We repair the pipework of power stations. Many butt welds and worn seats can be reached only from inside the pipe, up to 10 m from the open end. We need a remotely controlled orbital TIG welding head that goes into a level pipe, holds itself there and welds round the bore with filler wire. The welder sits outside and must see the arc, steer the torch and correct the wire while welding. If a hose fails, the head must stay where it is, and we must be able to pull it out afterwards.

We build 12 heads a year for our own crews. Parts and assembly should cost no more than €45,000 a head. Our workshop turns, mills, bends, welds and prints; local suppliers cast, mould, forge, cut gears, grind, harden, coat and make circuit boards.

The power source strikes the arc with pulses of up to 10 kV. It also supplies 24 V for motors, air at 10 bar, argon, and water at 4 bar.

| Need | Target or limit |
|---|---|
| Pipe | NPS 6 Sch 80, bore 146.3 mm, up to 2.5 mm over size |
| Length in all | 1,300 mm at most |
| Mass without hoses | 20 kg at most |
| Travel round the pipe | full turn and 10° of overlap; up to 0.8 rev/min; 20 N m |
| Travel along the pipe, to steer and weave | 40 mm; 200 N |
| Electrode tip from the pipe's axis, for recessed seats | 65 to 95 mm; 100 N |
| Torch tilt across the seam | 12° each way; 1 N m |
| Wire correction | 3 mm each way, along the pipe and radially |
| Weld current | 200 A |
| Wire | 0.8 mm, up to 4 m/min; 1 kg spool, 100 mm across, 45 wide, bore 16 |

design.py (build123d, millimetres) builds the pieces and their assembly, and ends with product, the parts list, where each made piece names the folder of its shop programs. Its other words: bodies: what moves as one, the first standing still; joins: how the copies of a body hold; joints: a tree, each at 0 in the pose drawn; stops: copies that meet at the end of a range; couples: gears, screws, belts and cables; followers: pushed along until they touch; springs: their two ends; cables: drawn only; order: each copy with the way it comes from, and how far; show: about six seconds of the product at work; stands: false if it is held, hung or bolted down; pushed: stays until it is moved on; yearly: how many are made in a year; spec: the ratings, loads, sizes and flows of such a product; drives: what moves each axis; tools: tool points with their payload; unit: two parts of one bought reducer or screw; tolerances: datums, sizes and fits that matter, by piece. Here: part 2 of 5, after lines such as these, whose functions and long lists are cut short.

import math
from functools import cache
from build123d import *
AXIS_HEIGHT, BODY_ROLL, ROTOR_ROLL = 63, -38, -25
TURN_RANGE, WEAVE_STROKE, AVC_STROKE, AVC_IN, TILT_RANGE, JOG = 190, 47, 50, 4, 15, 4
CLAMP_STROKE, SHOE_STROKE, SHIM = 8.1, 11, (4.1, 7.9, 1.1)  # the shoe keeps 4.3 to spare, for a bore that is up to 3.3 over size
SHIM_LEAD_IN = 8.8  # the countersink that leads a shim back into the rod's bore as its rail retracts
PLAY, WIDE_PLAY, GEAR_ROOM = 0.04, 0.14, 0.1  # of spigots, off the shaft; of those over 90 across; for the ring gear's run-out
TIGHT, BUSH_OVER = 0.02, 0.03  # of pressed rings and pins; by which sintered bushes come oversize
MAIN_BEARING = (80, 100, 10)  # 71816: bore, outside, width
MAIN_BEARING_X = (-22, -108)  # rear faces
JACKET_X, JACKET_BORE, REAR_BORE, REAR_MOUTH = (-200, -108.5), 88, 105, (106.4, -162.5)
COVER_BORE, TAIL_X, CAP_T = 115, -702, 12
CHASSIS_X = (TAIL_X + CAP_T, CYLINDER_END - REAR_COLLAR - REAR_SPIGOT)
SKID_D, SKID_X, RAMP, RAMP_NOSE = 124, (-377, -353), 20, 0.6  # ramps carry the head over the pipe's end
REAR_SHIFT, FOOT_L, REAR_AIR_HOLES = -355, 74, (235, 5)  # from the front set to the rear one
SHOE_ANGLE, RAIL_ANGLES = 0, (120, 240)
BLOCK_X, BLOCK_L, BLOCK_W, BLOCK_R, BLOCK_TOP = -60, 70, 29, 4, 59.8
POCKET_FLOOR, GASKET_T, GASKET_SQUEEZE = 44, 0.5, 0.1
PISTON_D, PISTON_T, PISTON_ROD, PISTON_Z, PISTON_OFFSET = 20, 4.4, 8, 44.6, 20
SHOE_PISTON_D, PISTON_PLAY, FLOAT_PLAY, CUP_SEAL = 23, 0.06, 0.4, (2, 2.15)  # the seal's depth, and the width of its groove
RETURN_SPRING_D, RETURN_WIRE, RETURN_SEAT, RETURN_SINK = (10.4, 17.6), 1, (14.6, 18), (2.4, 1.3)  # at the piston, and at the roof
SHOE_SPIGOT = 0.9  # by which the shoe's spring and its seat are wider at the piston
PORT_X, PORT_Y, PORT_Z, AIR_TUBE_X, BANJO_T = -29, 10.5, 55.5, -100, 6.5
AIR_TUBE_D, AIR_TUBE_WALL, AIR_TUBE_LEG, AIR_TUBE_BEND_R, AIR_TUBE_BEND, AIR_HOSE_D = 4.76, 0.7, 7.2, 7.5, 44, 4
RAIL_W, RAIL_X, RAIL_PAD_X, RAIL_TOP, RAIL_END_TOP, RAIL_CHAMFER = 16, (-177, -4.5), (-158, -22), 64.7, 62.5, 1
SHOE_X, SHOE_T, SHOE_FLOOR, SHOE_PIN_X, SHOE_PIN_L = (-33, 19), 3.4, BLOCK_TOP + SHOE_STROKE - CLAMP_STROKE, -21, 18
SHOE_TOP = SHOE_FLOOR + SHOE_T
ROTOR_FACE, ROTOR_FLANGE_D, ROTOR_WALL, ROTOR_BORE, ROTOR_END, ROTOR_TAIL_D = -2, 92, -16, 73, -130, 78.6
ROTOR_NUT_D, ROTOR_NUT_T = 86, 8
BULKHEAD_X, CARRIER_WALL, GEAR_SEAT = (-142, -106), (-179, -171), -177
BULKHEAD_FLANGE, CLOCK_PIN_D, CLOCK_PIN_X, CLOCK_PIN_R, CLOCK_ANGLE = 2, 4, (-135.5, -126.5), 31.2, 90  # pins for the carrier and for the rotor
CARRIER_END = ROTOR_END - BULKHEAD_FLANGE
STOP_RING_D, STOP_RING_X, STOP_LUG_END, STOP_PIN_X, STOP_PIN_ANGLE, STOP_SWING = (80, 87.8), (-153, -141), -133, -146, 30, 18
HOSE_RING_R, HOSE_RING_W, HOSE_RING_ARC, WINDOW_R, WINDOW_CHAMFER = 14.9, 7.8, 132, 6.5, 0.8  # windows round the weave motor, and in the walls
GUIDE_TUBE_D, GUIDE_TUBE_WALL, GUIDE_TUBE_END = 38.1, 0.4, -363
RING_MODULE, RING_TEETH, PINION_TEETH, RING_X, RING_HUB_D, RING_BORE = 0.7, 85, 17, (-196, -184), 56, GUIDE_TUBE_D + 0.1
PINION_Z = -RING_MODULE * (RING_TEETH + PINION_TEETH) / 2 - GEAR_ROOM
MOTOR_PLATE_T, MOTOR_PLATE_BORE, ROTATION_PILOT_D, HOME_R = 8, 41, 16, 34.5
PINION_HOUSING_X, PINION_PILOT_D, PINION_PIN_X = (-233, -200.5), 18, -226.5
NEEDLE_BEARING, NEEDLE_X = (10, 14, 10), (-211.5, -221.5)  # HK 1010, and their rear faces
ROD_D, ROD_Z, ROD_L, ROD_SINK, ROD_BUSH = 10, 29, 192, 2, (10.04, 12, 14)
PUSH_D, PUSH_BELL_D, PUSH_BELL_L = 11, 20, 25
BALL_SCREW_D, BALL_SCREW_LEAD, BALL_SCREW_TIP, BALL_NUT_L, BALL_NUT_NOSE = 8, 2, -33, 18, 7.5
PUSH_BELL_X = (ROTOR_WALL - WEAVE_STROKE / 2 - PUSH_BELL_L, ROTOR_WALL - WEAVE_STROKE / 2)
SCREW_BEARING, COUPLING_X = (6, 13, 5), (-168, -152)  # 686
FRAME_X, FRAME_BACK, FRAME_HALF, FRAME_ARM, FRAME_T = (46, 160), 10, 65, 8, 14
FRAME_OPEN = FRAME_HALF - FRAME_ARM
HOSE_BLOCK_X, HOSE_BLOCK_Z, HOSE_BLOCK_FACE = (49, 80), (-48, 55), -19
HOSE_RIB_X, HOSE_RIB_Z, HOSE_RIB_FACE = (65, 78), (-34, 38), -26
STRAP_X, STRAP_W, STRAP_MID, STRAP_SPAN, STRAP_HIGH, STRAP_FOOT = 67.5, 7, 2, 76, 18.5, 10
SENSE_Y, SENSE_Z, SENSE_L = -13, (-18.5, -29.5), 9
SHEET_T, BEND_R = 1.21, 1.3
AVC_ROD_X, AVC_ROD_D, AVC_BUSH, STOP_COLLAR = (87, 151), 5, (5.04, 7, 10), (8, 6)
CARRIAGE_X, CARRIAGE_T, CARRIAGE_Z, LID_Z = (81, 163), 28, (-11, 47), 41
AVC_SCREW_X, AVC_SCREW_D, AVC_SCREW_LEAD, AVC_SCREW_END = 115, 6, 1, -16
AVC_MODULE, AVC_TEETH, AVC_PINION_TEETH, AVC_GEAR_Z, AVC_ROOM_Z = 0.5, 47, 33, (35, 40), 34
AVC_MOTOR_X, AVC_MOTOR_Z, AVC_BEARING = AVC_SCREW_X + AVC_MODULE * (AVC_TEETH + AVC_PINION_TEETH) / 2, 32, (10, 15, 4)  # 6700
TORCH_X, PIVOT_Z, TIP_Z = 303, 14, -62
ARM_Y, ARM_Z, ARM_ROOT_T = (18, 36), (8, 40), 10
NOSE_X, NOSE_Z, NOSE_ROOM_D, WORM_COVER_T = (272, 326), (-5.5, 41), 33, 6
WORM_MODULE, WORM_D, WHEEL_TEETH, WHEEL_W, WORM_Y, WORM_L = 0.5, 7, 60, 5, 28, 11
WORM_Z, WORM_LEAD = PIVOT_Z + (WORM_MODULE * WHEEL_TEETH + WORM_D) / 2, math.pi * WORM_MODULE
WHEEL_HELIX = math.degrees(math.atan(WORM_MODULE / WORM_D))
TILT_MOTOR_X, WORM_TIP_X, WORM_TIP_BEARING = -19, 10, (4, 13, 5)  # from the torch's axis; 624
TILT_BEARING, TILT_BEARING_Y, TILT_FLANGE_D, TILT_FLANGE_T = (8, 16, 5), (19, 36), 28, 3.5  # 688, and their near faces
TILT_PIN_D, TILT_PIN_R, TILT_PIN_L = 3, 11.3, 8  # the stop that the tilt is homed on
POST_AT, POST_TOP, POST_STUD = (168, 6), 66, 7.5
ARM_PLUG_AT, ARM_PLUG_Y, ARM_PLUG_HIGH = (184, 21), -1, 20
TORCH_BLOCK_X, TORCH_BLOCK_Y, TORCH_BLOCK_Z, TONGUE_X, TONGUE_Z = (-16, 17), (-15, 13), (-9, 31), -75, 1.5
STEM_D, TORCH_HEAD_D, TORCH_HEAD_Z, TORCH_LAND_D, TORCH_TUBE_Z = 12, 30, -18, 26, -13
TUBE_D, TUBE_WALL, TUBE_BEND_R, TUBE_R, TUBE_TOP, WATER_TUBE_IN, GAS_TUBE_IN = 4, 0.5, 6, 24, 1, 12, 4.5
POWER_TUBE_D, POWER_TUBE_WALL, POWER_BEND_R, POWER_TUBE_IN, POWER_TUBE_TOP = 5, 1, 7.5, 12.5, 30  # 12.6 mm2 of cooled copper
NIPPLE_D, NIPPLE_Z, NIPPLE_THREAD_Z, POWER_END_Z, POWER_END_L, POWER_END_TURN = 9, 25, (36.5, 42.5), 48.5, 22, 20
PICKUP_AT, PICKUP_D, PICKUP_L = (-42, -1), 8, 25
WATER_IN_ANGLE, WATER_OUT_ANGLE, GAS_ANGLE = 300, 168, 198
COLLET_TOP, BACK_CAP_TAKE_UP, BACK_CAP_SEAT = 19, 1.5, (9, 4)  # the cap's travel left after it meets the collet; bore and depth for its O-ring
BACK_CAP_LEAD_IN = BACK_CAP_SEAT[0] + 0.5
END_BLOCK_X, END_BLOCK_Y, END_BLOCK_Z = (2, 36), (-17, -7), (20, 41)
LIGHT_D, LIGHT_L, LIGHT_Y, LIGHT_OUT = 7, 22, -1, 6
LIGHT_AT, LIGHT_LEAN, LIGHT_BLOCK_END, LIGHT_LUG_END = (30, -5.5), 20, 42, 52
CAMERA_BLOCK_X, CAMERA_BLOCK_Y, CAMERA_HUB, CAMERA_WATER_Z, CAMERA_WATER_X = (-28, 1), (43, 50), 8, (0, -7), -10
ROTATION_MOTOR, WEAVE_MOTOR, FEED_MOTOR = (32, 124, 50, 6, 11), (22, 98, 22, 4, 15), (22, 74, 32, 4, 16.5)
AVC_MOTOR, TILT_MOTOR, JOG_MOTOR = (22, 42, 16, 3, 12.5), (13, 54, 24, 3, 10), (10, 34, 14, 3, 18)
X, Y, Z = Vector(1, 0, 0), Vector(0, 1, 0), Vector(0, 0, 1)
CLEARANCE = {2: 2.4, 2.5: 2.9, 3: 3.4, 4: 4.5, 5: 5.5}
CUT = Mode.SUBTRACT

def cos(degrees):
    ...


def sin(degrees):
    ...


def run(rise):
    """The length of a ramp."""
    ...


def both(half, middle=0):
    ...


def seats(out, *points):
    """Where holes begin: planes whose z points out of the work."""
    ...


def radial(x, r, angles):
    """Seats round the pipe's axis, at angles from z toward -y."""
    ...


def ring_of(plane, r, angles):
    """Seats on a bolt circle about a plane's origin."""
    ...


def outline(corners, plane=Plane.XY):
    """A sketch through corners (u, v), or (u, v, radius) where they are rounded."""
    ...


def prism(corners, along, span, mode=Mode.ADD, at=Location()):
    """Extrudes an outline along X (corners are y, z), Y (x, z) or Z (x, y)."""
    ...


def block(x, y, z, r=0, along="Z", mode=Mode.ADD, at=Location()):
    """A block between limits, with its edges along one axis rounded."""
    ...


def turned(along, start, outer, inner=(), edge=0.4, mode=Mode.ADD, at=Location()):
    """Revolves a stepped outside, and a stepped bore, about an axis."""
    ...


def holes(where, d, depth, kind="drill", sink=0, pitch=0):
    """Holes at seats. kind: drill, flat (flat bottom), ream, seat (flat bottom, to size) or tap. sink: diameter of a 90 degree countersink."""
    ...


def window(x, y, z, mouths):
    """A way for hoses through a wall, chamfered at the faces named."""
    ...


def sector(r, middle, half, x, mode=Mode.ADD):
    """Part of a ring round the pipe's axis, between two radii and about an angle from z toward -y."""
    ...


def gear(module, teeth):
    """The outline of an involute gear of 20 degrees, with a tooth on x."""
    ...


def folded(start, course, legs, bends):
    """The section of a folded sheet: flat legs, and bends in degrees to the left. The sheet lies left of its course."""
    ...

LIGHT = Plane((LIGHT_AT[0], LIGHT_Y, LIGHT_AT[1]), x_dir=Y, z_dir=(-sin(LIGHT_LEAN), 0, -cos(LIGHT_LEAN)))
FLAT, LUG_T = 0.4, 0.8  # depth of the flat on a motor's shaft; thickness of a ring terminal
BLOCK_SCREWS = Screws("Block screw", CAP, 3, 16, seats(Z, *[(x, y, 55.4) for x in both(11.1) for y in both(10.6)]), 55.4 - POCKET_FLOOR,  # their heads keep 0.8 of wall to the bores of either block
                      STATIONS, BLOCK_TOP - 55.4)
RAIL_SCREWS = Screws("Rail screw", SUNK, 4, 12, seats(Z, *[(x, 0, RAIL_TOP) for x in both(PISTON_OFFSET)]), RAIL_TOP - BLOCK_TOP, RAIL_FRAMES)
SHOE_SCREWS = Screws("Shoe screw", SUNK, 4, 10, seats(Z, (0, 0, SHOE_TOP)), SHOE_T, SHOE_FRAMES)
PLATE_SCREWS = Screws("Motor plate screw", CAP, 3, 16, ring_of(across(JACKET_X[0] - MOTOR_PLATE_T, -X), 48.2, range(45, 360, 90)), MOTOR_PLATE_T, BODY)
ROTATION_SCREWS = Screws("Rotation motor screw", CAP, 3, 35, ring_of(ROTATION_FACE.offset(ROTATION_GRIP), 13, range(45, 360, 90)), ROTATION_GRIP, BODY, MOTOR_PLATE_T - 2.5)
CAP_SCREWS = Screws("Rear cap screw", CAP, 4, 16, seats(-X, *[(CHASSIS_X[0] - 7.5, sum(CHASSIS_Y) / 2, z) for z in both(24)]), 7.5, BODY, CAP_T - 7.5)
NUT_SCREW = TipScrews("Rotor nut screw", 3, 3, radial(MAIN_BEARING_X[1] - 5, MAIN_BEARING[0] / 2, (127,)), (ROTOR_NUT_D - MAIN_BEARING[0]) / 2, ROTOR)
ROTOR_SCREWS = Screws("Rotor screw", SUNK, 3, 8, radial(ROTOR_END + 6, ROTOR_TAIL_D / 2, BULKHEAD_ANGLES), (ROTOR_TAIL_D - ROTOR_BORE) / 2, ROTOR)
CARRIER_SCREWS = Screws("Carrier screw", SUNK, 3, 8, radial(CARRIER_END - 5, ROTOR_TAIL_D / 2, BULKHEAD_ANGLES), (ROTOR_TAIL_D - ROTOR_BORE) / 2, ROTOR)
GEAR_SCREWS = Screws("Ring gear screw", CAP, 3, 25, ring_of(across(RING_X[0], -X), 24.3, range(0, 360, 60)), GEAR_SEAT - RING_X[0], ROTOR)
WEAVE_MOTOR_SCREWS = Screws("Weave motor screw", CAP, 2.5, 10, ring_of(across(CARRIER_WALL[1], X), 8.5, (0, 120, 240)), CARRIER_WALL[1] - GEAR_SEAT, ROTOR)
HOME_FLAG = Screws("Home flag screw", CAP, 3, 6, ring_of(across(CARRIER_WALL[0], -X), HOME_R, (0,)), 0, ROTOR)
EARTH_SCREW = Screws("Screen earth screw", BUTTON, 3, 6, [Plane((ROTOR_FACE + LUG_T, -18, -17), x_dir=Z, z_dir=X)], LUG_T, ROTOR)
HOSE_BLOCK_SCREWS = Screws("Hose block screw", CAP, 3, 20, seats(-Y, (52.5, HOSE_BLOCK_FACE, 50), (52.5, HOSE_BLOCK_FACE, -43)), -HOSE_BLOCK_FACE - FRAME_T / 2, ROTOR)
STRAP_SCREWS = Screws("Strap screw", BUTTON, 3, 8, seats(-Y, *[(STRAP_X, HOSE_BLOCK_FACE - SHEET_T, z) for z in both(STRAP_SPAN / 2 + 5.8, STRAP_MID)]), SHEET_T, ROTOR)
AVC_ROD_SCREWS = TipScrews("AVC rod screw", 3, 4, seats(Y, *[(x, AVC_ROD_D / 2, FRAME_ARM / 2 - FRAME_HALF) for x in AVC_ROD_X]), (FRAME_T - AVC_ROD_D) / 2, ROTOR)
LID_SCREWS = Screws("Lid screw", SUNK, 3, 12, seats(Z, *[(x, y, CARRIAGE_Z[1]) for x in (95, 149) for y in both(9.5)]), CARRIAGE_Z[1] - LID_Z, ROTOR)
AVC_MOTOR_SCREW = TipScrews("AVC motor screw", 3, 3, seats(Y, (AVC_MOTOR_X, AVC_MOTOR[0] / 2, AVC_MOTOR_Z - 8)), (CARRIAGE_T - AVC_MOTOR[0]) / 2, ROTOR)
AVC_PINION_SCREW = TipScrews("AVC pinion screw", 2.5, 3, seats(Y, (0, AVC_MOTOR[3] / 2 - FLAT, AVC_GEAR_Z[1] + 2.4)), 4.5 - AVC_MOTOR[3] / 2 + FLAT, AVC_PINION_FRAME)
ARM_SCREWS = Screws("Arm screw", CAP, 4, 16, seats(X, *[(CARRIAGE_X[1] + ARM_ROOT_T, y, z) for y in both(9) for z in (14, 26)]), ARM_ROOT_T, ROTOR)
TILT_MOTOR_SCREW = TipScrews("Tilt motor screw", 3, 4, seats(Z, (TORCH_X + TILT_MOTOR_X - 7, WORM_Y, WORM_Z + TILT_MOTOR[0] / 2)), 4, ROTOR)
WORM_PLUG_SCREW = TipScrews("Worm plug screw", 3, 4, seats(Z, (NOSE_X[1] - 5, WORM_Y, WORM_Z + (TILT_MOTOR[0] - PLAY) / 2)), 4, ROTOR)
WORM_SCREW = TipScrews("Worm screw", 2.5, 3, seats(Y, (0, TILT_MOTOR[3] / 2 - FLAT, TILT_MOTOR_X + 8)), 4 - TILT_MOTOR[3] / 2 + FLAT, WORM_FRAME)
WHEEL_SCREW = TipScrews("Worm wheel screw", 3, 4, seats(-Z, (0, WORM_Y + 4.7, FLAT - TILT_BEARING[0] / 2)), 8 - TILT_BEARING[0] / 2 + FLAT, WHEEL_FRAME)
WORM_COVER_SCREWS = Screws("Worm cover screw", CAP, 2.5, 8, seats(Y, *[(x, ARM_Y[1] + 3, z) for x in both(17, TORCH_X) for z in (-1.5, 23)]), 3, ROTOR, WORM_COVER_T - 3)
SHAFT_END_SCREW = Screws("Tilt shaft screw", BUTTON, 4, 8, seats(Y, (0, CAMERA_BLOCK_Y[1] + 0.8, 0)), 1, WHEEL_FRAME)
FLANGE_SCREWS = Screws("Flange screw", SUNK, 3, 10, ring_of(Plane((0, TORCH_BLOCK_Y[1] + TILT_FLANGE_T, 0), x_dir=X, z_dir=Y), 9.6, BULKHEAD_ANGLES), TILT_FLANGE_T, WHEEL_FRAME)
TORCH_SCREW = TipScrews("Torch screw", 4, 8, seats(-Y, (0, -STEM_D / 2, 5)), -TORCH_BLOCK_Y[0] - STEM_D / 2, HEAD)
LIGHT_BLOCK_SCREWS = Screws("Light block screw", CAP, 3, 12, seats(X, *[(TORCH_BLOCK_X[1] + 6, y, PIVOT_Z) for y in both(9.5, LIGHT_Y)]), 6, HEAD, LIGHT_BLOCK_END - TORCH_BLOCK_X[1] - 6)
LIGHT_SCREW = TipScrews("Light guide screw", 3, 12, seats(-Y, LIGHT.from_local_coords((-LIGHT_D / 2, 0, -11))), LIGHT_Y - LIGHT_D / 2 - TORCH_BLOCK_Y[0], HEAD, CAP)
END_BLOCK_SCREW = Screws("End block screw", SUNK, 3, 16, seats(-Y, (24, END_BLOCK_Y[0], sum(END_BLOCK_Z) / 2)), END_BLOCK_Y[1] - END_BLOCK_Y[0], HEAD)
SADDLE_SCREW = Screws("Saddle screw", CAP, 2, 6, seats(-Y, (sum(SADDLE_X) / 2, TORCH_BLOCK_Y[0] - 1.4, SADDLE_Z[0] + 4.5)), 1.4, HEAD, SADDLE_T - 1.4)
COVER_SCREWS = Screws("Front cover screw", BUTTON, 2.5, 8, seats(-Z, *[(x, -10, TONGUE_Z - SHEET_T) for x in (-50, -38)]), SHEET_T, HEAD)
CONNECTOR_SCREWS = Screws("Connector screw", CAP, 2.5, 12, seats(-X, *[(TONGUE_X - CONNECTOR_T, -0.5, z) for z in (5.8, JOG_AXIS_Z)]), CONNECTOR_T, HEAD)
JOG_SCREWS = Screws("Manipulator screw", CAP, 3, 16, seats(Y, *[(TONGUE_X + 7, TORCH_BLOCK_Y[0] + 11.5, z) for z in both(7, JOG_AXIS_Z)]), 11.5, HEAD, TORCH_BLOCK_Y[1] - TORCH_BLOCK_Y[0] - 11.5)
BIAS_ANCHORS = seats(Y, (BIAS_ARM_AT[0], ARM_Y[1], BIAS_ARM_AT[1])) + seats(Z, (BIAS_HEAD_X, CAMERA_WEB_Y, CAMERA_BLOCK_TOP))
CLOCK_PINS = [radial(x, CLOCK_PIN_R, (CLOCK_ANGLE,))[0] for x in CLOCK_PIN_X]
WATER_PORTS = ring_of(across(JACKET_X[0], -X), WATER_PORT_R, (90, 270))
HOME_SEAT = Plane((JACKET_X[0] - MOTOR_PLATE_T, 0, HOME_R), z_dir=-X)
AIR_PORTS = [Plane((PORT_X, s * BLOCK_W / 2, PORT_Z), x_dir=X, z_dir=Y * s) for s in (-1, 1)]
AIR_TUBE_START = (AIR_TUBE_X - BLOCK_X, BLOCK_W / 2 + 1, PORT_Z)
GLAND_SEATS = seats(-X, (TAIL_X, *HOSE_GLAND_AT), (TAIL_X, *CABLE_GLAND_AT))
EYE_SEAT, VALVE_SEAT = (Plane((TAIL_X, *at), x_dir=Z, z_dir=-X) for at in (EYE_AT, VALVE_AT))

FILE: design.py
def make_rear_cap():
    with BuildPart() as part:
        turned("X", CHASSIS_X[0], [(COVER_BORE - 0.3, TAIL_X)], edge=0.8)
        for seat, d in zip(GLAND_SEATS, (32, 16)):
            holes([seat], d, CAP_T + 3, "tap", pitch=1.5)
        holes([EYE_SEAT], 10, CAP_T + 3, "tap")  # for the eye that takes the tether, or for a push pole
        holes([VALVE_SEAT], 10, CAP_T + 2, "tap", pitch=1)
        CAP_SCREWS.clear()
    return part.part


def make_motor_plate():
    rear = JACKET_X[0] - MOTOR_PLATE_T
    with BuildPart() as part:
        turned("X", JACKET_X[0] + 2, [(JACKET_BORE - PLAY, JACKET_X[0]), (REAR_BORE - 1, rear)], [(RING_HUB_D + 2, JACKET_X[0] - 0.5), (MOTOR_PLATE_BORE, rear)])
        holes(seats(-X, (rear, 0, PINION_Z)), PINION_PILOT_D, MOTOR_PLATE_T + 2.5, "ream", sink=PINION_PILOT_D + 0.8)
        holes([p.offset(MOTOR_PLATE_T) for p in WATER_PORTS], 7, MOTOR_PLATE_T + 2.5)
        holes([HOME_SEAT], 5, MOTOR_PLATE_T + 3, "tap", pitch=0.5)
        ROTATION_SCREWS.clear(MOTOR_PLATE_T - 3.5)
        PLATE_SCREWS.clear()
    return part.part


def make_pinion_housing():
    """Its two needle bearings take the tooth force, so that the gearhead gives only torque"""
    (rear, front), face, (_, outside, width) = PINION_HOUSING_X, JACKET_X[0] - MOTOR_PLATE_T, NEEDLE_BEARING
    with BuildPart() as part:
        turned("X", rear, [(ROTATION_MOTOR[0], face), (PINION_PILOT_D - TIGHT, front)],
               [(ROTATION_PILOT_D + PLAY, rear + 2), (outside - TIGHT, NEEDLE_X[0] + width), (outside - 2, front)], edge=0.3)
        holes(ring_of(Plane((face, 0, 0), x_dir=Z, z_dir=X), 13, range(45, 360, 90)), CLEARANCE[3], face - rear + 0.5)
        holes(radial(PINION_PIN_X, ROTATION_MOTOR[0] / 2, (0, 180)), 4, 10)  # to drive the pinion's pin in and out
    return part.part


def make_cylinder_block(bores, bore, stroke, top):
    """Air enters at either side, runs along channels in the underside and lifts the pistons."""
    bottom, roof = POCKET_FLOOR + GASKET_T - GASKET_SQUEEZE, PISTON_Z + PISTON_T + stroke
    with BuildPart() as part:
        block(both(BLOCK_L / 2), both(BLOCK_W / 2), (bottom, top), r=BLOCK_R)
        with BuildSketch(Plane.XY.offset(bottom)):
            SlotCenterPoint((PORT_X, 0), (PORT_X, PORT_Y), 2.6)
            SlotCenterPoint(((PORT_X + bores[-1]) / 2, 0), (bores[-1], 0), 2.6)
        extrude(amount=1, mode=CUT)
        for x in bores:
            holes(seats(-Z, (x, 0, bottom)), bore, roof - bottom, "seat", sink=bore + 1)
            holes(seats(-Z, (x, 0, roof)), RETURN_SEAT[1], RETURN_SINK[1], "flat")
            holes(seats(-Z, (x, 0, roof + RETURN_SINK[1])), PISTON_ROD, 2.5, "ream")
            holes(seats(Z, (x, 8.6, top)), 1.2, 3)  # vent
        holes(seats(-Z, *[(PORT_X, y, bottom) for y in both(PORT_Y)]), 2, PORT_Z - bottom)
        holes(AIR_PORTS, 3, 4, "tap")
        if top > BLOCK_TOP:
            holes(seats(Z, (SHOE_PIN_X, 0, top)), 4.3, SHOE_PIN_L - SHOE_T + 0.5)  # keeps the shoe in line by its pin
            for end in both(BLOCK_L / 2):
                prism([(end, BLOCK_TOP), (end, top), (end - math.copysign(run(top - BLOCK_TOP), end), top)], "Y", both(BLOCK_W / 2), CUT)
        else:
            holes(seats(Z, *[(x, 0, top) for x in bores]), PISTON_ROD, 0.5, "flat", sink=SHIM_LEAD_IN)
        BLOCK_SCREWS.clear(deeper=top - BLOCK_TOP)
    return part.part


def make_twin_block():
    return make_cylinder_block(both(PISTON_OFFSET), PISTON_D, CLAMP_STROKE, BLOCK_TOP)


def make_single_block():
    return make_cylinder_block((0,), SHOE_PISTON_D, SHOE_STROKE, SHOE_FLOOR)


def make_gasket():
    with BuildPart() as part:
        block(both(BLOCK_L / 2), both(BLOCK_W / 2), (0, GASKET_T), r=BLOCK_R)
        holes(seats(Z, *[(s.origin.X, s.origin.Y, GASKET_T) for s in BLOCK_SCREWS.where]), 3.4, 1)
    return part.part


def make_piston(bore=PISTON_D, end=BLOCK_TOP - SHIM[2], play=PISTON_PLAY, spigot=0):
    top, groove = end - PISTON_Z, both(CUP_SEAL[1] / 2, PISTON_T / 2)
    with BuildPart() as part:
        turned("Z", 0, [(bore - play, groove[0]), (bore - 2 * CUP_SEAL[0], groove[1]), (bore - play, PISTON_T), (PISTON_ROD - play, top)], edge=0.3)
        with BuildSketch(Plane.XY.offset(PISTON_T)):  # seat of the return spring
            Circle((RETURN_SEAT[0] + spigot) / 2)
            Circle((PISTON_ROD + spigot) / 2, mode=CUT)
        extrude(amount=-RETURN_SINK[0], mode=CUT)
        holes(seats(Z, (0, 0, top)), 4, 8, "tap")
    return part.part


def make_floating_piston():
    """A rail's second piston only pushes, so that the two cannot wedge each other"""
    return make_piston(play=FLOAT_PLAY)


def make_shoe_piston():
    return make_piston(SHOE_PISTON_D, SHOE_FLOOR, spigot=SHOE_SPIGOT)


def pad(floor, *steps):
    """A rail, foot or shoe, in steps (span, top) from the lowest up; a ramp leads onto each from both ends."""
    (rear, front), low, w, c = steps[0][0], floor + RAMP_NOSE, RAIL_W / 2, RAIL_CHAMFER
    up, down = [(rear, floor)], [(front, floor)]
    for k, ((rear, front), top) in enumerate(steps):
        up += [(rear, low, 8 * k), (rear + run(top - low), top)]
        down += [(front, low, 8 * k), (front - run(top - low), top)]
        low = top
    prism(up + down[::-1], "Y", both(w))
    for s in (-1, 1):
        prism([(s * w, low - c), (s * w, low), (s * (w - c), low)], "X", (rear, front), CUT)


def make_rail():
    with BuildPart() as part:
        pad(BLOCK_TOP, ([x - BLOCK_X for x in RAIL_X], RAIL_END_TOP), ([x - BLOCK_X for x in RAIL_PAD_X], RAIL_TOP))
        RAIL_SCREWS.clear()
    return part.part


def make_centring_foot():
    with BuildPart() as part:
        pad(BLOCK_TOP, (both(FOOT_L / 2), RAIL_TOP))
        RAIL_SCREWS.clear()
    return part.part


def make_shoe():
    with BuildPart() as part:
        pad(SHOE_FLOOR, (SHOE_X, SHOE_TOP))
        holes(seats(Z, (SHOE_PIN_X, 0, SHOE_TOP)), 4 - TIGHT, SHOE_T + 1, "ream")
        SHOE_SCREWS.clear()
    return part.part


def air_tube_bends():
    """From a block's side round to the next block's: (straight, radius, angle) of each bend; the middle one takes its radius from the others."""
    half = (RAIL_ANGLES[0] - SHOE_ANGLE) / 2
    y = AIR_TUBE_START[1] + AIR_TUBE_LEG * (1 + cos(AIR_TUBE_BEND)) + AIR_TUBE_BEND_R * sin(AIR_TUBE_BEND)
    z = PORT_Z - AIR_TUBE_LEG * sin(AIR_TUBE_BEND) - AIR_TUBE_BEND_R * (1 - cos(AIR_TUBE_BEND))
    end = (AIR_TUBE_LEG, AIR_TUBE_BEND_R, AIR_TUBE_BEND)
    return [end, (AIR_TUBE_LEG, round((z * sin(half) - y * cos(half)) / sin(half - AIR_TUBE_BEND), 2), 2 * (half - AIR_TUBE_BEND)), end]


def make_air_tube():
    return bent_tube(AIR_TUBE_START, Y, -Z, air_tube_bends(), AIR_TUBE_LEG, AIR_TUBE_D, AIR_TUBE_D - 2 * AIR_TUBE_WALL)


# ---------------------------------------------------------------- rotor
def clock_slot(x):
    """Takes a pin of the rotor bulkhead"""
    block(x, both(CLOCK_PIN_D / 2 + 0.01), (ROTOR_BORE / 2 - 1, ROTOR_TAIL_D / 2 + 1), mode=CUT, at=Rot(CLOCK_ANGLE, 0, 0))


def make_rotor():
    """Hollow; its front wall guides the steering rods and lets the hoses through."""
    bore, _, width = MAIN_BEARING
    front, rear = MAIN_BEARING_X
    with BuildPart() as part:
        turned("X", ROTOR_FACE, [(ROTOR_FLANGE_D, front + width + 1), (85, front + width), (bore + TIGHT / 2, front - 1), (bore - 0.6, rear + width + 1),
                                 (bore + TIGHT / 2, rear + 1), (bore + TIGHT / 2, bore, rear), (bore, rear - ROTOR_NUT_T - 1),
                                 (ROTOR_TAIL_D, ROTOR_END)], [(0, ROTOR_WALL), (ROTOR_BORE, ROTOR_END)], edge=0.5)
        wall = (ROTOR_WALL - 1, ROTOR_FACE)
        window(wall, (-27, -8), (-2, 26), [ROTOR_FACE])
        window(wall, (8, 27), both(26), [ROTOR_FACE])
        clock_slot((ROTOR_END, CLOCK_PIN_X[1] + CLOCK_PIN_D / 2 + 0.5))
        holes(seats(X, *[(ROTOR_FACE, 0, z) for z in both(ROD_Z)]), ROD_BUSH[1], 15, "ream", sink=ROD_BUSH[1] + 0.6)
        holes(seats(X, (ROTOR_FACE, 0, 0)), PUSH_D + 0.5, 15)
        ROTOR_SCREWS.clear()
        EARTH_SCREW.tap()
    return part.part


def make_rotor_nut():
    """M80 x 1; preloads the main bearings, and is locked by a set screw"""
    x = (MAIN_BEARING_X[1] - ROTOR_NUT_T, MAIN_BEARING_X[1])
    with BuildPart() as part:
        turned("X", x[1], [(ROTOR_NUT_D, x[0])], [(MAIN_BEARING[0], x[0])])
        with BuildSketch(Plane.YZ.offset(x[0])):  # notches for the spanner
            with PolarLocations(ROTOR_NUT_D / 2 + 2, 4):
                Circle(3.4)
        extrude(amount=ROTOR_NUT_T / 2, mode=CUT)
        NUT_SCREW.tap()
    return part.part


def make_rotor_bulkhead():
    """Carries the rods' rear bushes and the ball screw's bearings, and joins rotor and gear carrier, which stop on its flange and are clocked by its pins"""
    rear, front = BULKHEAD_X
    _, outside, width = SCREW_BEARING
    with BuildPart() as part:
        turned("X", front, [(ROTOR_BORE - PLAY, ROTOR_END), (ROTOR_TAIL_D, CARRIER_END), (ROTOR_BORE - PLAY, rear)],
               [(outside, front - width - 0.5), (10.5, rear + width), (outside, rear)])
        for y in ((-28, -9.5), (9.5, 28)):
            window(BULKHEAD_X, y, both(18.5), BULKHEAD_X)
        holes([p.offset(ROTOR_BORE / 2 - CLOCK_PIN_R) for p in CLOCK_PINS], CLOCK_PIN_D - TIGHT, ROTOR_BORE / 2 - CLOCK_PIN_R + 0.2, "ream")
        rods = seats(X, *[(front, 0, z) for z in both(ROD_Z)])
        holes(rods, ROD_D + 0.8, front - rear + 0.5)
        holes(rods, ROD_BUSH[1], ROD_BUSH[2], "seat", sink=ROD_BUSH[1] + 0.6)
        ROTOR_SCREWS.tap()
        CARRIER_SCREWS.tap()
    return part.part


def make_gear_carrier():
    rear, front = CARRIER_WALL
    with BuildPart() as part:
        turned("X", CARRIER_END, [(ROTOR_TAIL_D, rear)], [(ROTOR_BORE, front), (0, GEAR_SEAT), (RING_HUB_D, rear)])
        clock_slot((CLOCK_PIN_X[0] - CLOCK_PIN_D / 2 - 0.5, CARRIER_END))
        holes(seats(X, (front, 0, 0)), 10, front - GEAR_SEAT + 0.5, "ream")  # the weave motor's pilot
        with BuildSketch(Plane.YZ.offset(rear)):
            for middle in (0, 180):
                SlotArc(Edge.make_circle(HOSE_RING_R, start_angle=middle - HOSE_RING_ARC / 2, end_angle=middle + HOSE_RING_ARC / 2), HOSE_RING_W)
        extrude(amount=front - rear, mode=CUT)
        holes(radial(sum(COUPLING_X) / 2, ROTOR_TAIL_D / 2, (90, 270)), 16, 5)  # to reach the coupling
        GEAR_SCREWS.tap(7)
        HOME_FLAG.tap(9)
        WEAVE_MOTOR_SCREWS.clear()
        CARRIER_SCREWS.clear()
    return part.part


def make_stop_ring():
    """The rotor's long pin meets its lug and carries it on until its notch meets the jacket's pin: a stop for more than a turn.
    Homing runs to this stop first, and then back to the switch"""
    (rear, front), r = STOP_RING_X, [d / 2 for d in STOP_RING_D]
    pin = lambda radius: math.degrees(math.asin(CLOCK_PIN_D / 2 / radius))
    with BuildPart() as part:
        turned("X", rear, [(STOP_RING_D[1], STOP_LUG_END)], [(STOP_RING_D[0], STOP_LUG_END)], edge=0)
        wall = (r[0] - 1, r[1] + 1)
        sector(wall, CLOCK_ANGLE, TURN_RANGE - STOP_SWING + pin(r[0]), (front, STOP_LUG_END), CUT)
        sector(wall, STOP_PIN_ANGLE + BODY_ROLL - ROTOR_ROLL, STOP_SWING + pin(r[0]), (STOP_PIN_X - CLOCK_PIN_D / 2 - 0.1, front), CUT)
    return part.part


def make_guide_tube():
    """Turns with the rotor, and keeps all lines off the rotation motor and its plate"""
    with BuildPart() as part:
        turned("X", GEAR_SEAT, [(GUIDE_TUBE_D, GUIDE_TUBE_END)], [(GUIDE_TUBE_D - 2 * GUIDE_TUBE_WALL, GUIDE_TUBE_END)], edge=0)
    return part.part


def make_guide_cuff():
    """The guide tube's flared mouth"""
    bore, end = GUIDE_TUBE_D - 2 * GUIDE_TUBE_WALL, GUIDE_TUBE_END
    with BuildPart() as part:
        turned("X", end + 5, [(GUIDE_TUBE_D + 6, end - 5)], [(GUIDE_TUBE_D + 0.9, GUIDE_TUBE_D + 0.1, end + 4.6), (GUIDE_TUBE_D + 0.1, end),
                                                             (bore, end - 1), (bore, bore + 1.5, end - 3.5), (bore + 1.5, bore + 4.5, end - 5)], edge=0)
    return part.part


def rim(module, teeth):
    """The diameter of a gear's body, just under its teeth."""
    return module * (teeth - 3.5)


def toothed(module, teeth, plane, width, twist=0):
    """Sets the teeth on a gear's body; twist is how far a helical tooth goes round."""
    ring = plane * Face(gear(module, teeth).outer_wire(), [Wire.make_circle(rim(module, teeth) / 2 - 0.4)])
    if twist:
        add(Solid.extrude_linear_with_rotation(ring.rotate(Axis(plane.origin, plane.z_dir), -twist / 2), plane.origin, plane.z_dir * width, twist))
    else:
        extrude(ring, width, dir=plane.z_dir)


def make_ring_gear():
    with BuildPart() as part:
        turned("X", GEAR_SEAT, [(RING_HUB_D - PLAY, RING_X[1]), (rim(RING_MODULE, RING_TEETH), RING_X[0])], [(RING_BORE, RING_X[0])], edge=0.3)
        toothed(RING_MODULE, RING_TEETH, Plane.YZ.offset(RING_X[0]), RING_X[1] - RING_X[0])
        GEAR_SCREWS.clear()
    return part.part


def make_rotation_pinion():
    x = (RING_X[0] - 1, RING_X[1] + 1)
    with BuildPart() as part:
        turned("X", PINION_PIN_X - 4, [(NEEDLE_BEARING[0], x[0] - 2.5), (rim(RING_MODULE, PINION_TEETH), x[1])], [(ROTATION_MOTOR[3] + 0.03, x[1])], edge=0.3)
        toothed(RING_MODULE, PINION_TEETH, Plane.YZ.offset(x[0]), x[1] - x[0])
        holes(seats(Z, (PINION_PIN_X, 0, NEEDLE_BEARING[0] / 2)), 2 - TIGHT, 11, "ream")
    return part.part


# ---------------------------------------------------------------- steering and weave slide
def make_guide_rod():
    with BuildPart() as part:
        turned("Z", -ROD_L, [(ROD_D, 0)], edge=0.6)
        holes(seats(Z, (0, 0, 0)), 5, 10, "tap")
    return part.part


def make_push_tube():
    """The ball nut screws into its bell (M15 x 1), and the screw runs on inside."""
    rear, end = PUSH_BELL_X[0], FRAME_X[0] + ROD_SINK
    with BuildPart() as part:
        turned("X", end, [(PUSH_D, PUSH_BELL_X[1]), (PUSH_BELL_D, rear)], [(0, rear + BALL_NUT_NOSE + 3), (15.4, rear + BALL_NUT_NOSE), (15, rear)])
        holes(seats(-X, (rear, 0, 0)), BALL_SCREW_D + 0.5, BALL_SCREW_TIP + WEAVE_STROKE / 2 + 1.5 - rear)
        holes(seats(X, (end, 0, 0)), 5, 10, "tap")
    return part.part


def make_frame():
    rear, front = FRAME_X
    back = rear + FRAME_BACK
    with BuildPart() as part:
        prism([(rear, -FRAME_HALF, 3), (front, -FRAME_HALF), (front, -FRAME_OPEN), (back, -FRAME_OPEN, 3.3),
               (back, FRAME_OPEN, 3.3), (front, FRAME_OPEN), (front, FRAME_HALF), (rear, FRAME_HALF, 3)], "Y", both(FRAME_T / 2))
        for z, d in ((-ROD_Z, ROD_D), (0, PUSH_D), (ROD_Z, ROD_D)):
            holes(seats(-X, (rear, 0, z)), d + 0.03, ROD_SINK, "seat")
            holes(seats(-X, (rear, 0, z)), CLEARANCE[5], FRAME_BACK + 0.5)
        for side in (-1, 1):
            holes(seats(Z * side, *[(x, 0, side * FRAME_HALF) for x in AVC_ROD_X]), AVC_ROD_D + 0.02, FRAME_ARM + 0.5, "ream", sink=AVC_ROD_D + 0.6)
        holes(seats(Z, (AVC_SCREW_X, 0, FRAME_HALF)), AVC_SCREW_D + 0.02, FRAME_ARM + 0.5, "ream", sink=AVC_SCREW_D + 0.6)
        holes(seats(Y, (AVC_SCREW_X, FRAME_T / 2, FRAME_HALF - FRAME_ARM / 2)), 2 - TIGHT, FRAME_T + 0.5, "ream")
        AVC_ROD_SCREWS.tap()
        HOSE_BLOCK_SCREWS.tap()
    return part.part


def make_hose_block():
    """Insulates and holds the torch's hoses, which run in a channel in its back."""
    (rear, front), (low, high), back = HOSE_BLOCK_X, HOSE_BLOCK_Z, -FRAME_T / 2
    with BuildPart() as part:
        prism([(rear, low, 1), (front, low, 1), (front, high, 1), (rear, high, 1), (rear, 24, 4), (rear - 5, 19, 2), (rear - 5, -33, 2), (rear, -38, 4)], "Y", (HOSE_BLOCK_FACE, back))
        block(HOSE_RIB_X, (HOSE_RIB_FACE, HOSE_BLOCK_FACE), HOSE_RIB_Z, r=2, along="Y")
        prism([(40, 16), (56, 14, 6), (84, -12), (84, -27), (64, -27, 6), (50, -5, 6), (40, -3)], "Y", (HOSE_BLOCK_FACE + 2.5, back), CUT)
        block((HOSE_RIB_X[0] + 2, front + 8), (HOSE_RIB_FACE + 2, back), (-31.5, -4), r=3.3, along="Y", mode=CUT)
        holes(seats(-X, *[(rear - 5, SENSE_Y, z) for z in SENSE_Z]), 3.1, 27)
        HOSE_BLOCK_SCREWS.clear()
        STRAP_SCREWS.tap()
    return part.part


STRAP_LEGS = [STRAP_FOOT - BEND_R, STRAP_HIGH - 2 * (BEND_R + SHEET_T), STRAP_SPAN - 2 * (BEND_R + SHEET_T)]
STRAP_LEGS, STRAP_BENDS = STRAP_LEGS + STRAP_LEGS[1::-1], [90, -90, -90, 90]
STRAP_PLANE = Plane((STRAP_X - STRAP_W / 2, HOSE_BLOCK_FACE, STRAP_MID - STRAP_SPAN / 2 - STRAP_FOOT), x_dir=Z, z_dir=X)


def make_hose_strap():
    with BuildPart() as part:
        extrude(STRAP_PLANE * folded((0, 0), 0, STRAP_LEGS, STRAP_BENDS), STRAP_W, dir=X)
        STRAP_SCREWS.clear()
    return part.part


def make_avc_rod():
    with BuildPart() as part:
        turned("Z", -FRAME_HALF, [(AVC_ROD_D, FRAME_HALF + 1)])
    return part.part


def make_stop_collar():
    with BuildPart() as part:
        turned("Z", 0, [STOP_COLLAR], [(AVC_ROD_D - 0.1, STOP_COLLAR[1])], edge=0.3)
    return part.part


def make_avc_screw():
    """M6 x 1; it hangs from the frame and does not turn"""
    with BuildPart() as part:
        turned("Z", FRAME_HALF, [(AVC_SCREW_D, FRAME_OPEN - 1), (AVC_SCREW_D - 1.3, FRAME_OPEN - 3.5), (AVC_SCREW_D, AVC_SCREW_END)], edge=0.6)
        holes(seats(Y, (0, AVC_SCREW_D / 2, FRAME_HALF - FRAME_ARM / 2)), 2.01, AVC_SCREW_D + 0.5, "ream")
    return part.part


# ---------------------------------------------------------------- arc voltage slide
def make_carriage():
    low, (_, outside, width) = CARRIAGE_Z[0], AVC_BEARING
    with BuildPart() as part:
        block(CARRIAGE_X, both(CARRIAGE_T / 2), (low, LID_Z), r=1.5)
        with BuildSketch(Plane.XY.offset(AVC_ROOM_Z)):  # room for the gears
            SlotCenterPoint(((AVC_SCREW_X + AVC_MOTOR_X) / 2, 0), (AVC_MOTOR_X, 0), AVC_MODULE * (AVC_PINION_TEETH + 2) + 2)
            with Locations((AVC_SCREW_X, 0)):
                Circle(AVC_MODULE * (AVC_TEETH + 2) / 2 + 0.5)
        extrude(amount=LID_Z - AVC_ROOM_Z, mode=CUT)
        nut = seats(Z, (AVC_SCREW_X, 0, AVC_ROOM_Z))
        holes(nut, outside, width, "seat", sink=outside + 0.6)
        holes(nut, outside - 2, width + 1, "flat")
        holes(nut, AVC_SCREW_D + 1, AVC_ROOM_Z - low + 0.5)
        holes(seats(-Z, (AVC_MOTOR_X, 0, low)), AVC_MOTOR[0] + 0.03, AVC_MOTOR_Z - low, "seat", sink=AVC_MOTOR[0] + 0.8)
        holes(seats(Z, (AVC_MOTOR_X, 0, AVC_ROOM_Z)), 7, 2.5)
        holes(seats(Y, (AVC_MOTOR_X, CARRIAGE_T / 2, low + 6)), 4, 7)  # the motor's lead
        for x in AVC_ROD_X:
            holes(seats(Z, (x, 0, LID_Z)), AVC_BUSH[1], LID_Z - low + 0.5, "ream", sink=AVC_BUSH[1] + 0.6)
        LID_SCREWS.tap()
        AVC_MOTOR_SCREW.tap()
        ARM_SCREWS.tap()
    return part.part


def make_carriage_lid():
    """The upper bushes stand out of the carriage and locate it."""
    top, (_, outside, width) = CARRIAGE_Z[1], AVC_BEARING
    with BuildPart() as part:
        block(CARRIAGE_X, both(CARRIAGE_T / 2), (LID_Z, top), r=1.5)
        nut, rods = seats(-Z, (AVC_SCREW_X, 0, LID_Z)), seats(-Z, *[(x, 0, LID_Z) for x in AVC_ROD_X])
        holes(nut, outside, width, "seat", sink=outside + 0.6)
        holes(nut, outside - 2, top - LID_Z + 0.5)
        holes(seats(-Z, (AVC_MOTOR_X, 0, LID_Z)), 11, 4.5, "flat")
        holes(rods, AVC_BUSH[1] + 0.1, 4.2, "seat", sink=AVC_BUSH[1] + 0.6)
        holes(rods, AVC_ROD_D + 0.5, top - LID_Z + 0.5)
        LID_SCREWS.clear()
    return part.part

def make_avc_nut():
    bore, _, width = AVC_BEARING
    with BuildPart() as part:
        turned("Z", AVC_ROOM_Z - width, [(bore, AVC_ROOM_Z), (11.4, AVC_GEAR_Z[0]), (rim(AVC_MODULE, AVC_TEETH), AVC_GEAR_Z[1]), (11.4, LID_Z - 0.05), (bore, LID_Z + width)], edge=0.25)
        toothed(AVC_MODULE, AVC_TEETH, Plane.XY.offset(AVC_GEAR_Z[0]), AVC_GEAR_Z[1] - AVC_GEAR_Z[0])
        holes(seats(Z, (0, 0, LID_Z + width)), AVC_SCREW_D, LID_Z - AVC_ROOM_Z + 2 * width + 2, "tap")
    return part.part


def make_avc_pinion():
    top = AVC_GEAR_Z[1] + 4.8
    with BuildPart() as part:
        turned("Z", AVC_GEAR_Z[0], [(rim(AVC_MODULE, AVC_PINION_TEETH), AVC_GEAR_Z[1]), (9, top)], edge=0.25)
        toothed(AVC_MODULE, AVC_PINION_TEETH, Plane.XY.offset(AVC_GEAR_Z[0]), AVC_GEAR_Z[1] - AVC_GEAR_Z[0])
        holes(seats(Z, (0, 0, top)), AVC_MOTOR[3], top - AVC_GEAR_Z[0] + 0.5, "ream")
        AVC_PINION_SCREW.tap()
    return part.part


def make_arm():
    """Reaches from the carriage past the manipulator; its nose is the case of the tilt's worm gear."""
    root, (near, far), (low, high), (rear, front) = CARRIAGE_X[1], ARM_Y, ARM_Z, NOSE_X
    with BuildPart() as part:
        prism([(root, low), (rear, low, 5), (rear + 8, NOSE_Z[0], 2), (front, NOSE_Z[0], 3), (front, NOSE_Z[1] + 2, 3), (rear - 4, NOSE_Z[1] + 2, 3),
               (rear - 10, high, 5), (root, high)], "Y", ARM_Y)
        block((root, root + ARM_ROOT_T), (-CARRIAGE_T / 2, near), ARM_Z)
        prism([(root + 14, 60), (root + 14, low + 6, 5), (root + 46, low + 6, 5), (root + 60, WORM_Z - 10, 5), (rear, WORM_Z - 10, 3.3), (rear, 60)],
              "Y", (near + 3, far), CUT)  # room for the tilt motor and its leads
        pivot, floor = (TORCH_X, PIVOT_Z), WORM_Y - WHEEL_W / 2 - 1
        holes(seats(Y, (pivot[0], far, pivot[1])), NOSE_ROOM_D, far - floor, "seat", sink=NOSE_ROOM_D + 0.6)
        holes(seats(Y, (pivot[0], floor, pivot[1])), TILT_BEARING[1], floor - TILT_BEARING_Y[0], "seat", sink=TILT_BEARING[1] + 0.6)
        holes(seats(-Y, (pivot[0], near, pivot[1])), TILT_BEARING[1] - 2.5, 7)
        holes(seats(-Y, *[(TORCH_X + s.origin.X, near, s.origin.Z) for s in JOG_SCREWS.where]), 4, far - near + 0.5)  # to reach the manipulator's screws
        holes(seats(X, (front, WORM_Y, WORM_Z)), TILT_MOTOR[0], front - rear + 1, "ream", sink=TILT_MOTOR[0] + 0.6)  # motor, worm's bearings and plug
        holes(seats(-Z, (TORCH_X, WHEEL_SCREW.where[0].origin.Y, NOSE_Z[0])), 3.5, 4)  # to reach the wheel's set screw
        holes(seats(-Y, (ARM_PLUG_AT[0], near, ARM_PLUG_AT[1])), 9, 5, "tap", pitch=0.5)
        holes(seats(Z, (*POST_AT, high)), 4, POST_STUD + 1.2, "tap")
        holes([Plane(Pos(TORCH_X, 0, 0) * BIAS_ANCHORS[0].location)], 3, 7, "tap")
        with BuildSketch(Plane.XZ.offset(-near)):  # the stop pin's groove
            swing = TILT_RANGE - math.degrees(0.2 / TILT_PIN_R)
            SlotArc(Pos(*pivot) * Edge.make_circle(TILT_PIN_R, start_angle=270 - swing, end_angle=270 + swing), TILT_PIN_D + 0.4)
        extrude(amount=near - TORCH_BLOCK_Y[1] - TILT_PIN_L - 0.6, mode=CUT)
        ARM_SCREWS.clear()
        TILT_MOTOR_SCREW.tap()
        WORM_PLUG_SCREW.tap()
        WORM_COVER_SCREWS.tap()
    return part.part


def make_worm_cover():
    inner, outer = ARM_Y[1], ARM_Y[1] + WORM_COVER_T
    with BuildPart() as part:
        block(both(NOSE_X[1] - TORCH_X, TORCH_X), (inner, outer), (NOSE_Z[0], PIVOT_Z + 19), r=3, along="Y")
        turned("Y", inner - 0.8, [(NOSE_ROOM_D - PLAY, inner)], edge=0, at=Pos(TORCH_X, 0, PIVOT_Z))
        bearing = seats(-Y, (TORCH_X, inner - 0.8, PIVOT_Z))
        holes(bearing, TILT_BEARING[1], TILT_BEARING_Y[1] + TILT_BEARING[2] - inner + 0.8, "seat", sink=TILT_BEARING[1] + 0.6)
        holes(bearing, TILT_BEARING[1] - 2.5, WORM_COVER_T + 1.5)
        WORM_COVER_SCREWS.clear()
    return part.part


def make_worm_plug():
    """Takes up the worm's end play"""
    rear, front = WORM_TIP_X + WORM_TIP_BEARING[2], NOSE_X[1] - TORCH_X
    with BuildPart() as part:
        turned("Z", rear, [(TILT_MOTOR[0] - PLAY, front)], edge=0.3)
        holes(seats(-Z, (0, 0, rear)), 9.5, 1, "flat")
    return part.part


WORM_ROOT_D = WORM_D - 2.5 * WORM_MODULE
WORM_ROOT_W = WORM_LEAD / 2 - 2.5 * WORM_MODULE * sin(20) / cos(20)


def make_worm():
    """One start, right hand"""
    rear, tip_d, deep = TILT_MOTOR_X, WORM_D + 2 * WORM_MODULE, 3 * WORM_MODULE
    flank = deep * sin(20) / cos(20)
    gap = [(WORM_ROOT_D / 2, -WORM_ROOT_W / 2), (WORM_ROOT_D / 2 + deep, -WORM_ROOT_W / 2 - flank), (WORM_ROOT_D / 2 + deep, WORM_ROOT_W / 2 + flank), (WORM_ROOT_D / 2, WORM_ROOT_W / 2)]
    gap = [(min(r, tip_d / 2 + 0.2), math.copysign(WORM_ROOT_W / 2 + (min(r, tip_d / 2 + 0.2) - WORM_ROOT_D / 2) * flank / deep, z)) for r, z in gap]
    one_turn = Solid.sweep(outline(gap, Plane.XZ).face(), Wire([Edge.make_helix(WORM_LEAD, WORM_LEAD, WORM_D / 2)]), is_frenet=True)
    with BuildPart() as part:
        turned("Z", rear + 0.5, [(SCREW_BEARING[0], rear + SCREW_BEARING[2]), (tip_d, rear + 10.5), (WORM_ROOT_D - 0.3, -WORM_L / 2 + 0.5), (tip_d, WORM_L / 2 - 0.5),
                                 (WORM_ROOT_D - 0.3, WORM_TIP_X - 0.05), (WORM_TIP_BEARING[0] + TIGHT / 4, WORM_TIP_X + WORM_TIP_BEARING[2])], edge=0.25)
        for k in range(-4, 4):
            add(Pos(0, 0, k * WORM_LEAD) * one_turn, mode=CUT)
        holes(seats(-Z, (0, 0, rear + 0.5)), TILT_MOTOR[3], TILT_MOTOR[4], "ream")
        WORM_SCREW.tap()
    return part.part


WHEEL_TWIST = math.degrees(WHEEL_W * sin(WHEEL_HELIX) / cos(WHEEL_HELIX) / (WORM_MODULE * WHEEL_TEETH / 2))


def make_worm_wheel():
    near, far = TILT_BEARING_Y[0] + TILT_BEARING[2], TILT_BEARING_Y[1]
    teeth = both(WHEEL_W / 2, WORM_Y)
    with BuildPart() as part:
        turned("Y", near, [(10.4, teeth[0]), (rim(WORM_MODULE, WHEEL_TEETH), teeth[1]), (16, ARM_Y[1] - 1.1), (10.4, far)], [(TILT_BEARING[0] + 0.02, far)], edge=0.25)
        toothed(WORM_MODULE, WHEEL_TEETH, Plane.ZX.offset(teeth[0]), WHEEL_W, WHEEL_TWIST)
        WHEEL_SCREW.tap()
    return part.part


def make_tilt_shaft():
    face, end, d = TORCH_BLOCK_Y[1], CAMERA_BLOCK_Y[1] - 0.2, TILT_BEARING[0]
    with BuildPart() as part:
        turned("Y", face - 3, [(d - PLAY, face), (TILT_FLANGE_D, face + TILT_FLANGE_T), (10.4, TILT_BEARING_Y[0]), (d, end)], edge=0.3)
        block(both(d), both(2.6, WHEEL_SCREW.where[0].origin.Y), (-d, FLAT - d / 2), mode=CUT)
        block(both(d), (CAMERA_BLOCK_Y[0] + 1, end), (d / 2 - FLAT, d), mode=CUT)
        holes(seats(Y, (0, face + TILT_FLANGE_T, -TILT_PIN_R)), TILT_PIN_D - TIGHT, TILT_FLANGE_T + 0.5, "ream")
        FLANGE_SCREWS.clear()
        SHAFT_END_SCREW.tap()
    return part.part


def make_hose_post():
    with BuildPart() as part:
        turned("Z", ARM_Z[1] - POST_STUD, [(4, ARM_Z[1] - 1.5), (3, ARM_Z[1]), (7, POST_TOP)], edge=0.5)
        block(both(4), both(0.85), (POST_TOP - 3, POST_TOP), mode=CUT)
    return part.part


# ---------------------------------------------------------------- tilting head
def tube_at(angle):
    return TUBE_R * cos(angle), TUBE_R * sin(angle)


def make_torch_block():
    """Insulates the torch from all else, and carries manipulator, light and covers."""
    top = TORCH_BLOCK_Z[1]
    with BuildPart() as part:
        block(TORCH_BLOCK_X, TORCH_BLOCK_Y, TORCH_BLOCK_Z)
        block((TONGUE_X, TORCH_BLOCK_X[0]), TORCH_BLOCK_Y, (TONGUE_Z, top))
        block((END_BLOCK_X[0] - 2.5, 30), (-30, END_BLOCK_Y[1]), (END_BLOCK_Z[0], 50), r=2.5, along="Y", mode=CUT)  # ledge for the end block
        holes(seats(Z, (0, 0, top)), STEM_D + 0.03, top - TORCH_BLOCK_Z[0] + 0.5, "ream")
        for angle, d in ((WATER_OUT_ANGLE, NIPPLE_D + 0.5), (GAS_ANGLE, 7)):
            holes(seats(Z, (*tube_at(angle), top)), d, top - TONGUE_Z + 0.5)
        holes(seats(Z, (*PICKUP_AT, top)), PICKUP_D + 0.1, PICKUP_L, "flat")
        holes(seats(Y, (0, TORCH_BLOCK_Y[1], PIVOT_Z)), TILT_BEARING[0], 3.5, "flat")
        FLANGE_SCREWS.tap(at=Pos(0, 0, PIVOT_Z))
        for screws in (TORCH_SCREW, LIGHT_BLOCK_SCREWS, COVER_SCREWS, SADDLE_SCREW, CONNECTOR_SCREWS):
            screws.tap()
        JOG_SCREWS.clear()
    return part.part


def torch_port(angle, r):
    return Plane((r * cos(angle), r * sin(angle), TORCH_TUBE_Z), x_dir=Z, z_dir=(cos(angle), sin(angle), 0))


def make_torch_body():
    """Water flows round the groove in its head; gas passes through to the collet body. M8 x 1 at both ends."""
    (low, high), groove = TORCH_BLOCK_Z, both(2.7, TORCH_TUBE_Z)
    with BuildPart() as part:
        turned("Z", TORCH_HEAD_Z, [(TORCH_HEAD_D, TORCH_HEAD_Z + 1), (TORCH_LAND_D, groove[0]), (17, groove[1]), (TORCH_LAND_D, low), (STEM_D, high)], edge=0.25)
        bottom = seats(-Z, (0, 0, TORCH_HEAD_Z))
        holes(bottom, 11, low - TORCH_HEAD_Z - 1, "flat")
        holes(bottom, 7, high - TORCH_HEAD_Z + 0.5)
        holes(seats(-Z, (0, 0, low - 1)), 8, 11, "tap", pitch=1)
        holes(seats(Z, (0, 0, high)), *BACK_CAP_SEAT, "flat", sink=BACK_CAP_LEAD_IN)
        holes(seats(Z, (0, 0, high)), 8, 14, "tap", pitch=1)
        holes([torch_port(GAS_ANGLE, 8.5)], TUBE_D + 0.1, 5.5)
    return part.part


def make_torch_jacket():
    with BuildPart() as part:
        turned("Z", TORCH_HEAD_Z + 1, [(TORCH_HEAD_D, TORCH_BLOCK_Z[0])], [(TORCH_LAND_D + 0.1, TORCH_BLOCK_Z[0])], edge=0.25)
        holes([torch_port(a, TORCH_HEAD_D / 2) for a in (WATER_IN_ANGLE, GAS_ANGLE)], TUBE_D + 0.1, 3)
        holes([torch_port(WATER_OUT_ANGLE, TORCH_HEAD_D / 2)], POWER_TUBE_D + 0.1, 3)
    return part.part


def bent_tube(start, way, toward, bends, last, d, bore):
    """A tube with bends (straight before it, radius, angle) in one plane."""
    at, mouth = Vector(start), Plane(start, z_dir=way)
    with BuildPart() as part:
        with BuildLine():
            for straight, r, angle in bends:
                arc = [at + way * (straight + r * sin(a)) + toward * r * (1 - cos(a)) for a in (0, angle / 2, angle)]
                Line(at, arc[0])
                ThreePointArc(*arc)
                at, way, toward = arc[-1], way * cos(angle) + toward * sin(angle), toward * cos(angle) - way * sin(angle)
            Line(at, at + way * last)
        with BuildSketch(mouth):
            Circle(d / 2)
            Circle(bore / 2, mode=CUT)
        sweep()
    return part.part


def torch_tube_run(inner, r=TUBE_BEND_R, top=TUBE_TOP):
    """Out of the torch's head, and up."""
    return (inner, 0, TORCH_TUBE_Z), X, Z, [(TUBE_R - r - inner, r, 90)], top - TORCH_TUBE_Z - r


def make_water_tube():
    return bent_tube(*torch_tube_run(WATER_TUBE_IN), TUBE_D, TUBE_D - 2 * TUBE_WALL)


def make_gas_tube():
    """It crosses the water groove, and stands into the torch body's mouth, where its inner seam is brazed in plain view."""
    return bent_tube(*torch_tube_run(GAS_TUBE_IN), TUBE_D, TUBE_D - 2 * TUBE_WALL)


def make_power_tube():
    """Brings the weld current to the torch and takes its water away"""
    return bent_tube(*torch_tube_run(POWER_TUBE_IN, POWER_BEND_R, POWER_TUBE_TOP), POWER_TUBE_D, POWER_TUBE_D - 2 * POWER_TUBE_WALL)


def make_power_nipple():
    """Brazed on the power tube; M8 x 1 with a cone seat for the power cable's union nut, and flats to hold against"""
    (low, top), bore = NIPPLE_THREAD_Z, POWER_TUBE_D - 2 * POWER_TUBE_WALL
    with BuildPart() as part:
        turned("Z", NIPPLE_Z, [(NIPPLE_D, low - 1.5), (6.6, low), (8, top)], [(POWER_TUBE_D + 0.1, POWER_TUBE_TOP), (bore, top - 1), (bore, bore + 2, top)], edge=0.3)
        for side in (-1, 1):
            block(both(NIPPLE_D), sorted((side * 4, side * NIPPLE_D)), (TORCH_BLOCK_Z[1], low - 1.5), mode=CUT)
    return part.part


def make_light_block():
    """Holds the end of the light guide, which lights the seam for the cameras."""
    rear, top = TORCH_BLOCK_X[1], END_BLOCK_Z[1]
    heel, toe = (LIGHT.origin + Vector(cos(LIGHT_LEAN), 0, -sin(LIGHT_LEAN)) * s for s in both(6))
    knee = toe.Z + (LIGHT_BLOCK_END - toe.X) * cos(LIGHT_LEAN) / sin(LIGHT_LEAN)
    with BuildPart() as part:
        prism([(rear, heel.Z), (heel.X, heel.Z, 4.2), (toe.X, toe.Z), (LIGHT_BLOCK_END, knee), (LIGHT_BLOCK_END, 27, 4.2),
               (LIGHT_LUG_END, 27), (LIGHT_LUG_END, top), (rear, top)], "Y", TORCH_BLOCK_Y)
        block((0, 60), (-30, END_BLOCK_Y[1]), (END_BLOCK_Z[0], 50), mode=CUT)  # ledge for the end block
        holes([LIGHT], LIGHT_D + 0.1, LIGHT_L - LIGHT_OUT, "flat")
        holes(seats(Z, (LIGHT.offset(LIGHT_OUT - LIGHT_L).origin.X, LIGHT_Y, top)), 4.5, top - 9)  # the fibres
        LIGHT_BLOCK_SCREWS.clear()
        LIGHT_SCREW.tap()
        END_BLOCK_SCREW.tap()
    return part.part
